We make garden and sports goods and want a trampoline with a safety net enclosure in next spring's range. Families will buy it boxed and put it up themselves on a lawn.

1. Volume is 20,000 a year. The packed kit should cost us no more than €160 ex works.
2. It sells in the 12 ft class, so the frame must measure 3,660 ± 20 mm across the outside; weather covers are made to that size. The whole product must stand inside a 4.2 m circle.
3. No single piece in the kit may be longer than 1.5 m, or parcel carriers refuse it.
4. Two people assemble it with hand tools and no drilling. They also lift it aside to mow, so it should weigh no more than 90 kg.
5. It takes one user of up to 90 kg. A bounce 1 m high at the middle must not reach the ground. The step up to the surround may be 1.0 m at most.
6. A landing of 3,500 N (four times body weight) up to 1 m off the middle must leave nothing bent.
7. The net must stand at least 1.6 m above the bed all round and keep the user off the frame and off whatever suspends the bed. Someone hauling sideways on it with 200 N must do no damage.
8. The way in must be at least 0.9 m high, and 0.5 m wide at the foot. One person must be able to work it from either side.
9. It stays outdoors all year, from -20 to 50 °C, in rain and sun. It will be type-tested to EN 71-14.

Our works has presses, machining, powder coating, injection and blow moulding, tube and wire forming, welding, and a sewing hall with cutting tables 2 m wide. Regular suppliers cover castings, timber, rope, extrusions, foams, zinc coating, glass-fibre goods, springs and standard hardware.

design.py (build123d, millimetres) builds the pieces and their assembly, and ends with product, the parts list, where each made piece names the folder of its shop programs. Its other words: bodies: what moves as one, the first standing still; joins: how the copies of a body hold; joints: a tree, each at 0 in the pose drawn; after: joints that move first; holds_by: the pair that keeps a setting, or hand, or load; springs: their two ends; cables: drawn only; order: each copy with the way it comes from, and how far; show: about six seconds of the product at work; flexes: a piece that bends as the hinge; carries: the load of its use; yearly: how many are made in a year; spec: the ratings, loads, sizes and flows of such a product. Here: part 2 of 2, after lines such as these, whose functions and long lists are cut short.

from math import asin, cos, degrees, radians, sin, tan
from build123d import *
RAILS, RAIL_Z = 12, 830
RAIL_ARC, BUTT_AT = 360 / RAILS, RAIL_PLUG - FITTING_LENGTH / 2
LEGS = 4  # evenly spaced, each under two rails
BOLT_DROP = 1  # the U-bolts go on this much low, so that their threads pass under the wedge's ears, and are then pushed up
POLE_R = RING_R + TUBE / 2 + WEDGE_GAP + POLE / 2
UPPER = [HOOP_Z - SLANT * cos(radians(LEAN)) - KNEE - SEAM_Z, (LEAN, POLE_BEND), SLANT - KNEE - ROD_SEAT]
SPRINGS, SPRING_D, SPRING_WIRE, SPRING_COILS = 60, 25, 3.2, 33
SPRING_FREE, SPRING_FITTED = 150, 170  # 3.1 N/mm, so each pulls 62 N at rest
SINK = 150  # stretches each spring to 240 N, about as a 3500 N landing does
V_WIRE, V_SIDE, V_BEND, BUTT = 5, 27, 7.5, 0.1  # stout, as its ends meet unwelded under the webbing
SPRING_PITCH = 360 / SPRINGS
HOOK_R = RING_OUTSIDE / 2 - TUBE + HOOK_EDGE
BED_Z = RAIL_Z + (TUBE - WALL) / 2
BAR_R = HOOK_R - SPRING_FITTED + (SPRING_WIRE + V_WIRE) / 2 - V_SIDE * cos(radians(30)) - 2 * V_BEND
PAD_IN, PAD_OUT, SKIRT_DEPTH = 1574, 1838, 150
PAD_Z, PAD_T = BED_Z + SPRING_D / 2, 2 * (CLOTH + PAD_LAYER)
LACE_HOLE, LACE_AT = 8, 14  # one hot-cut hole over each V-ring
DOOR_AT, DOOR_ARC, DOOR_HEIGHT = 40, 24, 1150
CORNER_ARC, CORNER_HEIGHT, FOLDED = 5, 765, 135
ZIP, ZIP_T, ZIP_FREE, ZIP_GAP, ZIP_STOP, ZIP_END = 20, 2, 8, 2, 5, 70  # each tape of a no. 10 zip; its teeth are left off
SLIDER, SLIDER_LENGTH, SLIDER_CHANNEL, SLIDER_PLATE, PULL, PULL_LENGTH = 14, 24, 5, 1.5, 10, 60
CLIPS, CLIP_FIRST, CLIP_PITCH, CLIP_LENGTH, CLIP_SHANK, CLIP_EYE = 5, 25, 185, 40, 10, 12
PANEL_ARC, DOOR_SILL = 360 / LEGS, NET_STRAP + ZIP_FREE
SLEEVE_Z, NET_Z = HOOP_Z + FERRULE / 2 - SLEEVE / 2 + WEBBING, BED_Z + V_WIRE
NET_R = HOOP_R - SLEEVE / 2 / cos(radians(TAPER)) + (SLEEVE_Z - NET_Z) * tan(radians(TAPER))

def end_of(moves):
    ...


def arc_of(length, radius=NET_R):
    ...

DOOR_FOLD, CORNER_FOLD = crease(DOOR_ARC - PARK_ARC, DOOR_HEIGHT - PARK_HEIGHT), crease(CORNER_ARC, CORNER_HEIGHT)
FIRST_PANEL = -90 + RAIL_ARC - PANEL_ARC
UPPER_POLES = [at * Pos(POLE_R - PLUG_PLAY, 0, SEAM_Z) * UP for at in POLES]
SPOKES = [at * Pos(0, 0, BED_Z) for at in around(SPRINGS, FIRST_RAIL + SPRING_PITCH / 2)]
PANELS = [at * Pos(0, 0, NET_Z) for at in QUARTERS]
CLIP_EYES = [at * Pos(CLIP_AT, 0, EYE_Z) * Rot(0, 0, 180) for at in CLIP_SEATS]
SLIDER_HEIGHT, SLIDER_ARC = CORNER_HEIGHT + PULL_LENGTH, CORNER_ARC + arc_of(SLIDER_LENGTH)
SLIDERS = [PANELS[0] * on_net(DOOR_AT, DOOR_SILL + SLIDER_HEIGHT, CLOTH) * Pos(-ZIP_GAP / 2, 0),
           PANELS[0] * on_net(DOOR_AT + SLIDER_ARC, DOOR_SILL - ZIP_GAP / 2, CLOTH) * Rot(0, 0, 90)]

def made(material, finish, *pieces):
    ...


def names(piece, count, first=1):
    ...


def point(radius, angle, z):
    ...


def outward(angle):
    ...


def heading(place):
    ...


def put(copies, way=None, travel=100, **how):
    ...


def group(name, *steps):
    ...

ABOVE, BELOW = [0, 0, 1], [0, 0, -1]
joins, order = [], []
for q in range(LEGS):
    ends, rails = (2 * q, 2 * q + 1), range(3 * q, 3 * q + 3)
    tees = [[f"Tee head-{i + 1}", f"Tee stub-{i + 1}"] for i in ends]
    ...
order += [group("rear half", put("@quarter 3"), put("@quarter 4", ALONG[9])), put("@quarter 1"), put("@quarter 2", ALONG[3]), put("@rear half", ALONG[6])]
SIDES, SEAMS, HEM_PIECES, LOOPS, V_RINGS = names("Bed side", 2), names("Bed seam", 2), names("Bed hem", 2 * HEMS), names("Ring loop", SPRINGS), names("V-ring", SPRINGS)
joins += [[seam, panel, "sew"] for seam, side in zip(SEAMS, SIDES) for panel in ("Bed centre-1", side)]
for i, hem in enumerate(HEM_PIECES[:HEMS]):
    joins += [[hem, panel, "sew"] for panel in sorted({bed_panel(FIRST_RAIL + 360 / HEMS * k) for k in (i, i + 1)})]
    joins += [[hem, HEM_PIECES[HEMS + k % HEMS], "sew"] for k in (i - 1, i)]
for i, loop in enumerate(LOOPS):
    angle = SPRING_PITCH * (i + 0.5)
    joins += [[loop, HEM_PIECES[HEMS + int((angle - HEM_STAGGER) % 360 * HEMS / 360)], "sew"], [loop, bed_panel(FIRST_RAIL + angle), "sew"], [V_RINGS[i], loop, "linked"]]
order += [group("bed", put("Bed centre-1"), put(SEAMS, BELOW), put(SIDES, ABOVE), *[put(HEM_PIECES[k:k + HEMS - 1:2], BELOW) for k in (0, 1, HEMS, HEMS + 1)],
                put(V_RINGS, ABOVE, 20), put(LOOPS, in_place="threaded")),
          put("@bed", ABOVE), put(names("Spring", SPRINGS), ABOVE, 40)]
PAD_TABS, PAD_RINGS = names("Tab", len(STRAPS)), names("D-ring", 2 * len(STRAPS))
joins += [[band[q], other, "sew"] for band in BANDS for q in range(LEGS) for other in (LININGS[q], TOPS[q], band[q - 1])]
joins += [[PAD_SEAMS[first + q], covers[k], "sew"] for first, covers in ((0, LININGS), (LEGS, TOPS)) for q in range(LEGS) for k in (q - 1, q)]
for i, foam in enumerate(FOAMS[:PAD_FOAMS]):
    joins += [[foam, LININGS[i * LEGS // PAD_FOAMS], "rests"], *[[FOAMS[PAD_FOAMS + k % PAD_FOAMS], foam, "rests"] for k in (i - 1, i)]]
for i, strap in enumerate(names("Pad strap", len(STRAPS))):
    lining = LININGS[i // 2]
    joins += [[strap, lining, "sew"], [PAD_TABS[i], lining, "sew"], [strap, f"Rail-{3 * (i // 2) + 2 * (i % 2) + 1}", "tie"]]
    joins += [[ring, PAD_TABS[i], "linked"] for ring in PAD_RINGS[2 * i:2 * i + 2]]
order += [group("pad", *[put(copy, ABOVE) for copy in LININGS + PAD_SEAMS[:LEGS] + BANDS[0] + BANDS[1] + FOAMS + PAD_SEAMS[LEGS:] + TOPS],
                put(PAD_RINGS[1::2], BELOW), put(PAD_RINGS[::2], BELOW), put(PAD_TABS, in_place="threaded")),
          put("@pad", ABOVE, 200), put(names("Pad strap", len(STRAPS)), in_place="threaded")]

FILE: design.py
# Net and door: the zips are sewn through the mesh to strap and binding. The rods run through the sleeves, and their buttons catch in the connectors at the two openings.
NET_PANELS, TAPES, SLIDER_PIECES = ["Door panel-1", *names("Net panel", LEGS - 1)], names("Seam tape", LEGS), names("Slider", 2)

RING_TABS, CLIP_TABS = names("Tab", CLIPS, len(PAD_TABS) + 1), names("Tab", CLIPS, len(PAD_TABS) + CLIPS + 1)
DOOR_RINGS, DOOR_CLIPS = names("D-ring", CLIPS, len(PAD_RINGS) + 1), names("Clip", CLIPS)
FACING, OUT = [outward(FIRST_PANEL + PANEL_ARC * (q + 0.5)) for q in range(LEGS)], outward(FIRST_PANEL + DOOR_AT)
NET_STRAPS, SLEEVES = names("Net strap", LEGS), [names("Short sleeve", 2), ["Top sleeve-1"], names("Short sleeve", 2, 3), ["Top sleeve-2"]]
for q, panel in enumerate(NET_PANELS):
    joins += [[panel, other, "sew"] for other in (TAPES[q], TAPES[(q + 1) % LEGS], NET_STRAPS[q - 1], NET_STRAPS[q], *SLEEVES[q])]
joins += [[copy, "Door panel-1", "sew"] for copy in ["Net zip-1", "Door binding-1", "Door flap-1", *RING_TABS]]
joins += [[copy, "Door flap-1", "sew"] for copy in ("Upright zip-1", "Sill zip-1", "Door corner-1")] + [[CLIP_TABS[-1], "Upright zip-1", "sew"]]
joins += [[copy, "Corner zip-1", "sew"] for copy in ["Door corner-1", *CLIP_TABS[:-1]]]
joins += [[ring, tab, "linked"] for ring, tab in zip(DOOR_RINGS + DOOR_CLIPS, RING_TABS + CLIP_TABS)]
order += [group("net", *[put(panel, way) for panel, way in zip(NET_PANELS, FACING)],
                *[put(copy, outward(FIRST_PANEL + PANEL_ARC * q + 180)) for q, copy in enumerate(TAPES)],
                *[put(strap, FACING[q - 2]) for q, strap in enumerate(NET_STRAPS)], put("Door binding-1", FACING[2]), *map(put, SLEEVES, FACING),
                *[put(copies, OUT) for copies in ("Door flap-1", ["Net zip-1", "Upright zip-1", "Sill zip-1", *SLIDER_PIECES], "Corner zip-1", "Door corner-1", DOOR_RINGS)],
                put(DOOR_CLIPS[:-1], heading(CLIP_EYES[0])), put(DOOR_CLIPS[-1], OUT), put(RING_TABS + CLIP_TABS, in_place="threaded")),
          put("@net", ABOVE, 2000), put("Hoop rod-1", along="Top sleeve-1"), put(names("Hoop connector", 2), along="Hoop rod-1"), put("Hoop rod-2", along="Top sleeve-2")]

# Poles: each is clipped to the hoop, then two U-bolts squeeze pole, wedge and upright together.
for q in range(LEGS):
    n, angle, top = q + 1, FIRST_PANEL + PANEL_ARC * (q + 1), UPPER_POLES[q] * end_of(UPPER)
    joins += [[f"Pole spigot-{n}", f"Lower pole-{n}", "crimp"],
              [f"Pole cap-{n}", f"Upper pole-{n}", "press"], [f"Pole cap-{n}", f"Upper pole-{n}", "snap"], [f"Hoop rod-{q // 2 + 1}", f"Pole cap-{n}", "snap"]]
    joins += [[f"Bolt cap-{i + 1}", f"U-bolt-{i // 2 + 1}", "press"] for i in range(4 * q, 4 * q + 4)]
    order += [group(f"pole {n}", put(f"Lower pole-{n}"), put(f"Pole spigot-{n}", ABOVE), put(f"Lower sleeve-{n}", ABOVE, 1200), put(f"Upper pole-{n}", ABOVE),
                    put(f"Upper sleeve-{n}", along=f"Upper pole-{n}"), put(f"Screw-{2 * LEGS + n}", outward(angle), 30), put(f"Pole cap-{n}", heading(top), 40)),
              put(f"Wedge-{n}", outward(angle), 40), put(f"@pole {n}", heading(top * Rot(0, 0, 180)), 200),
              put(names("U-bolt", 2, 2 * q + 1), path=[[0, 0, -BOLT_DROP], point(160, angle, 0)]),
              *[put(names(piece, count, count * q + 1), outward(angle + 180), 40) for piece, count in (("Saddle", 2), ("Locknut", 4), ("Bolt cap", 4))]]

# Eight cords run inside the net's strap, out through each hole and round the V-ring under it; elastics, sewn into the pad's inner edge, tie it to every fifth.
STITCHES = [stitch for k in range(SPRINGS + 1) for a in [SPRING_PITCH * (k + 0.5)]
            for stitch in (["frame", point(NET_R, a, NET_Z + LACE_AT), outward(a)], ["bed", point(BAR_R + V_BEND, a, BED_Z), point(1, a + 90, -1)])]
LACING = [{"d": 4, "finish": "black fabric", "through": STITCHES[k:k + SPRINGS // 4 + 1]} for k in range(0, 2 * SPRINGS, SPRINGS // 4)]

TIES = [{"d": 3, "finish": "black rubber", "through": [["frame", point(PAD_IN, a + 2, PAD_Z), BELOW], ["bed", point(BAR_R + V_BEND, a + 0.9, BED_Z), outward(a - 90)]]}
        for i in range(RAILS) for a in [RAIL_ARC * (i + 0.5)]]

DOOR_AXIS, CORNER_AXIS = Plane(PANELS[0] * DOOR_FOLD.location), Plane(PANELS[0] * CORNER_FOLD.location)
DOOR_BULGE = NET_R * (1 - cos(radians(DOOR_ARC / 2)))
UNZIPPED = {"upright zip": DOOR_HEIGHT - ZIP_STOP - SLIDER_LENGTH / 2 - SLIDER_HEIGHT, "sill zip": DOOR_ARC - arc_of(ZIP_STOP + SLIDER_LENGTH / 2) - SLIDER_ARC}
ZIPPED = {"upright zip": SLIDER_LENGTH / 2 - SLIDER_HEIGHT, "sill zip": arc_of((SLIDER + SLIDER_LENGTH) / 2) - SLIDER_ARC}  # the sliders meet in the corner

product = {
    "name": "Trampoline with safety net enclosure",
    "yearly": 20000,
    "pieces": {
        **made("structural steel S355", "zinc steel", "Rail", "Tee head", "Lower pole", "Saddle", "V-ring"),
        "Rail socket": {"folder": "tee_head", "material": "structural steel S355", "finish": "zinc steel"},
        **made("mild steel S235", "zinc steel", "Tee stub", "U-bolt", "D-ring", "Hoop connector"),
        **made("galvanised steel S250GD", "zinc steel", "Leg upright", "Leg centre", "Leg spigot", "Upper pole", "Pole spigot"),
        **made("spring steel", "pre-galvanised steel", "Spring"),
        **made("foam", "#1f5fb4 foam", "Lower sleeve", "Upper sleeve"),
        **made("foam", "white foam", "Pad foam"),
        **made("PP", "black plastic", "Pole cap"),
        **made("PA6-GF30", "black plastic", "Wedge"),
        **made("TPE", "black plastic", "Bolt cap"),
        **made("fabric", "black fabric", "Bed centre", "Bed side", "Bed seam", "Bed hem", "Ring loop", "Pad strap", "Tab", "Net strap", "Door binding", "Top sleeve", "Short sleeve"),
        **made("fabric", "#1f5fb4 fabric", "Pad cover", "Pad seam", "Pad skirt", "Pad binding"),
        **made("fabric", "clear", "Net panel", "Door panel", "Door flap", "Seam tape"),
        **made("fabric", "light grey fabric", "Door corner"),
        "Screw": {"bought": "TAPPING 4.8x16"},
        "Locknut": {"bought": "ISO7040 M8"},
        "Hoop rod": {"bought": "corded glass-fibre pole 10 x 4800, six sections, with button ends", "material": "glass fibre", "finish": "black plastic", "grams": 850},
        "Clip": {"bought": "snap hook for 20 mm webbing", "material": "acetal (POM)", "finish": "black plastic", "grams": 5},
        **{name: {"bought": "coil zip no. 10 with double-pull slider", "material": "fabric", "finish": "black fabric", "grams": grams}
           for name, grams in (("Net zip", 30), ("Upright zip", 6), ("Sill zip", 9), ("Corner zip", 13))},
        "Slider": {"bought": "coil zip no. 10 with double-pull slider", "material": "zinc", "finish": "zinc steel", "grams": 10},
    },

    "bodies": {
        "frame": ["Rail-1"],
        "bed": ["Bed centre-1", *SIDES, *SEAMS, *HEM_PIECES, *LOOPS, *V_RINGS],
        "upright slider": ["Slider-1"],
        "sill slider": ["Slider-2"],
        "door": ["Door flap-1", "Upright zip-1", "Sill zip-1", CLIP_TABS[-1], DOOR_CLIPS[-1]],
        "corner": ["Door corner-1", "Corner zip-1", *CLIP_TABS[:-1], *DOOR_CLIPS[:-1]],
    },
    "joins": joins,
    "joints": [
        {"name": "bounce", "type": "slide", "on": "frame", "moves": "bed", "at": [0, 0, BED_Z], "axis": ABOVE, "range": [-SINK, 0], "holds_by": "load"},
        {"name": "upright zip", "type": "slide", "on": "frame", "moves": "upright slider", "at": list(SLIDERS[0].position), "axis": list(Plane(SLIDERS[0]).y_dir),
         "range": [ZIPPED["upright zip"], UNZIPPED["upright zip"]], "holds_by": ["Slider-1", "Net zip-1"]},
        {"name": "sill zip", "type": "hinge", "on": "frame", "moves": "sill slider", "at": [0, 0, SLIDERS[1].position.Z], "axis": ABOVE,
         "range": [ZIPPED["sill zip"], UNZIPPED["sill zip"]], "holds_by": ["Slider-2", "Net zip-1"]},
        {"name": "door", "type": "hinge", "on": "frame", "moves": "door", "at": list(DOOR_AXIS.origin + DOOR_AXIS.y_dir * DOOR_BULGE), "axis": list(-DOOR_AXIS.x_dir),
         "range": [0, 100], "after": UNZIPPED, "flexes": "Door flap-1", "holds_by": "hand"},
        {"name": "corner", "type": "hinge", "on": "door", "moves": "corner", "at": list(CORNER_AXIS.origin), "axis": list(-CORNER_AXIS.x_dir),
         "range": [-FOLDED, 0], "flexes": "Door corner-1", "holds_by": "hand"},
    ],
    "springs": [{"copy": f"Spring-{i + 1}", "from": ["frame", list((at * Pos(HOOK_R, 0)).position)], "to": ["bed", list((at * Pos(HOOK_R - SPRING_FITTED, 0)).position)]}
                for i, at in enumerate(SPOKES)],
    "cables": LACING + TIES,
    "order": order,
    "show": [{"move": UNZIPPED, "seconds": 0.6}, {"move": {"door": 100}, "seconds": 0.8}, {"move": {"door": 0, "corner": -FOLDED}, "seconds": 0.8}, {"move": ZIPPED, "seconds": 0.6},
             *[{"move": {"bounce": z}, "seconds": 0.55} for z in (-SINK, 0) * 3]],
    "carries": [{"on": ["Bed centre-1"], "newtons": 3500}],  # a 90 kg jumper landing at 4 g
    "spec": {"size": [3660, 3660, 2800], "use": "outdoor", "celsius": [-20, 50],
             "loads": [{"on": "Upper pole-1", "newtons": 200, "way": outward(FIRST_PANEL + PANEL_ARC + 180), "at": point(POLE_R, FIRST_PANEL + PANEL_ARC, 2100)}]},  # a jumper pulls on a pole
}
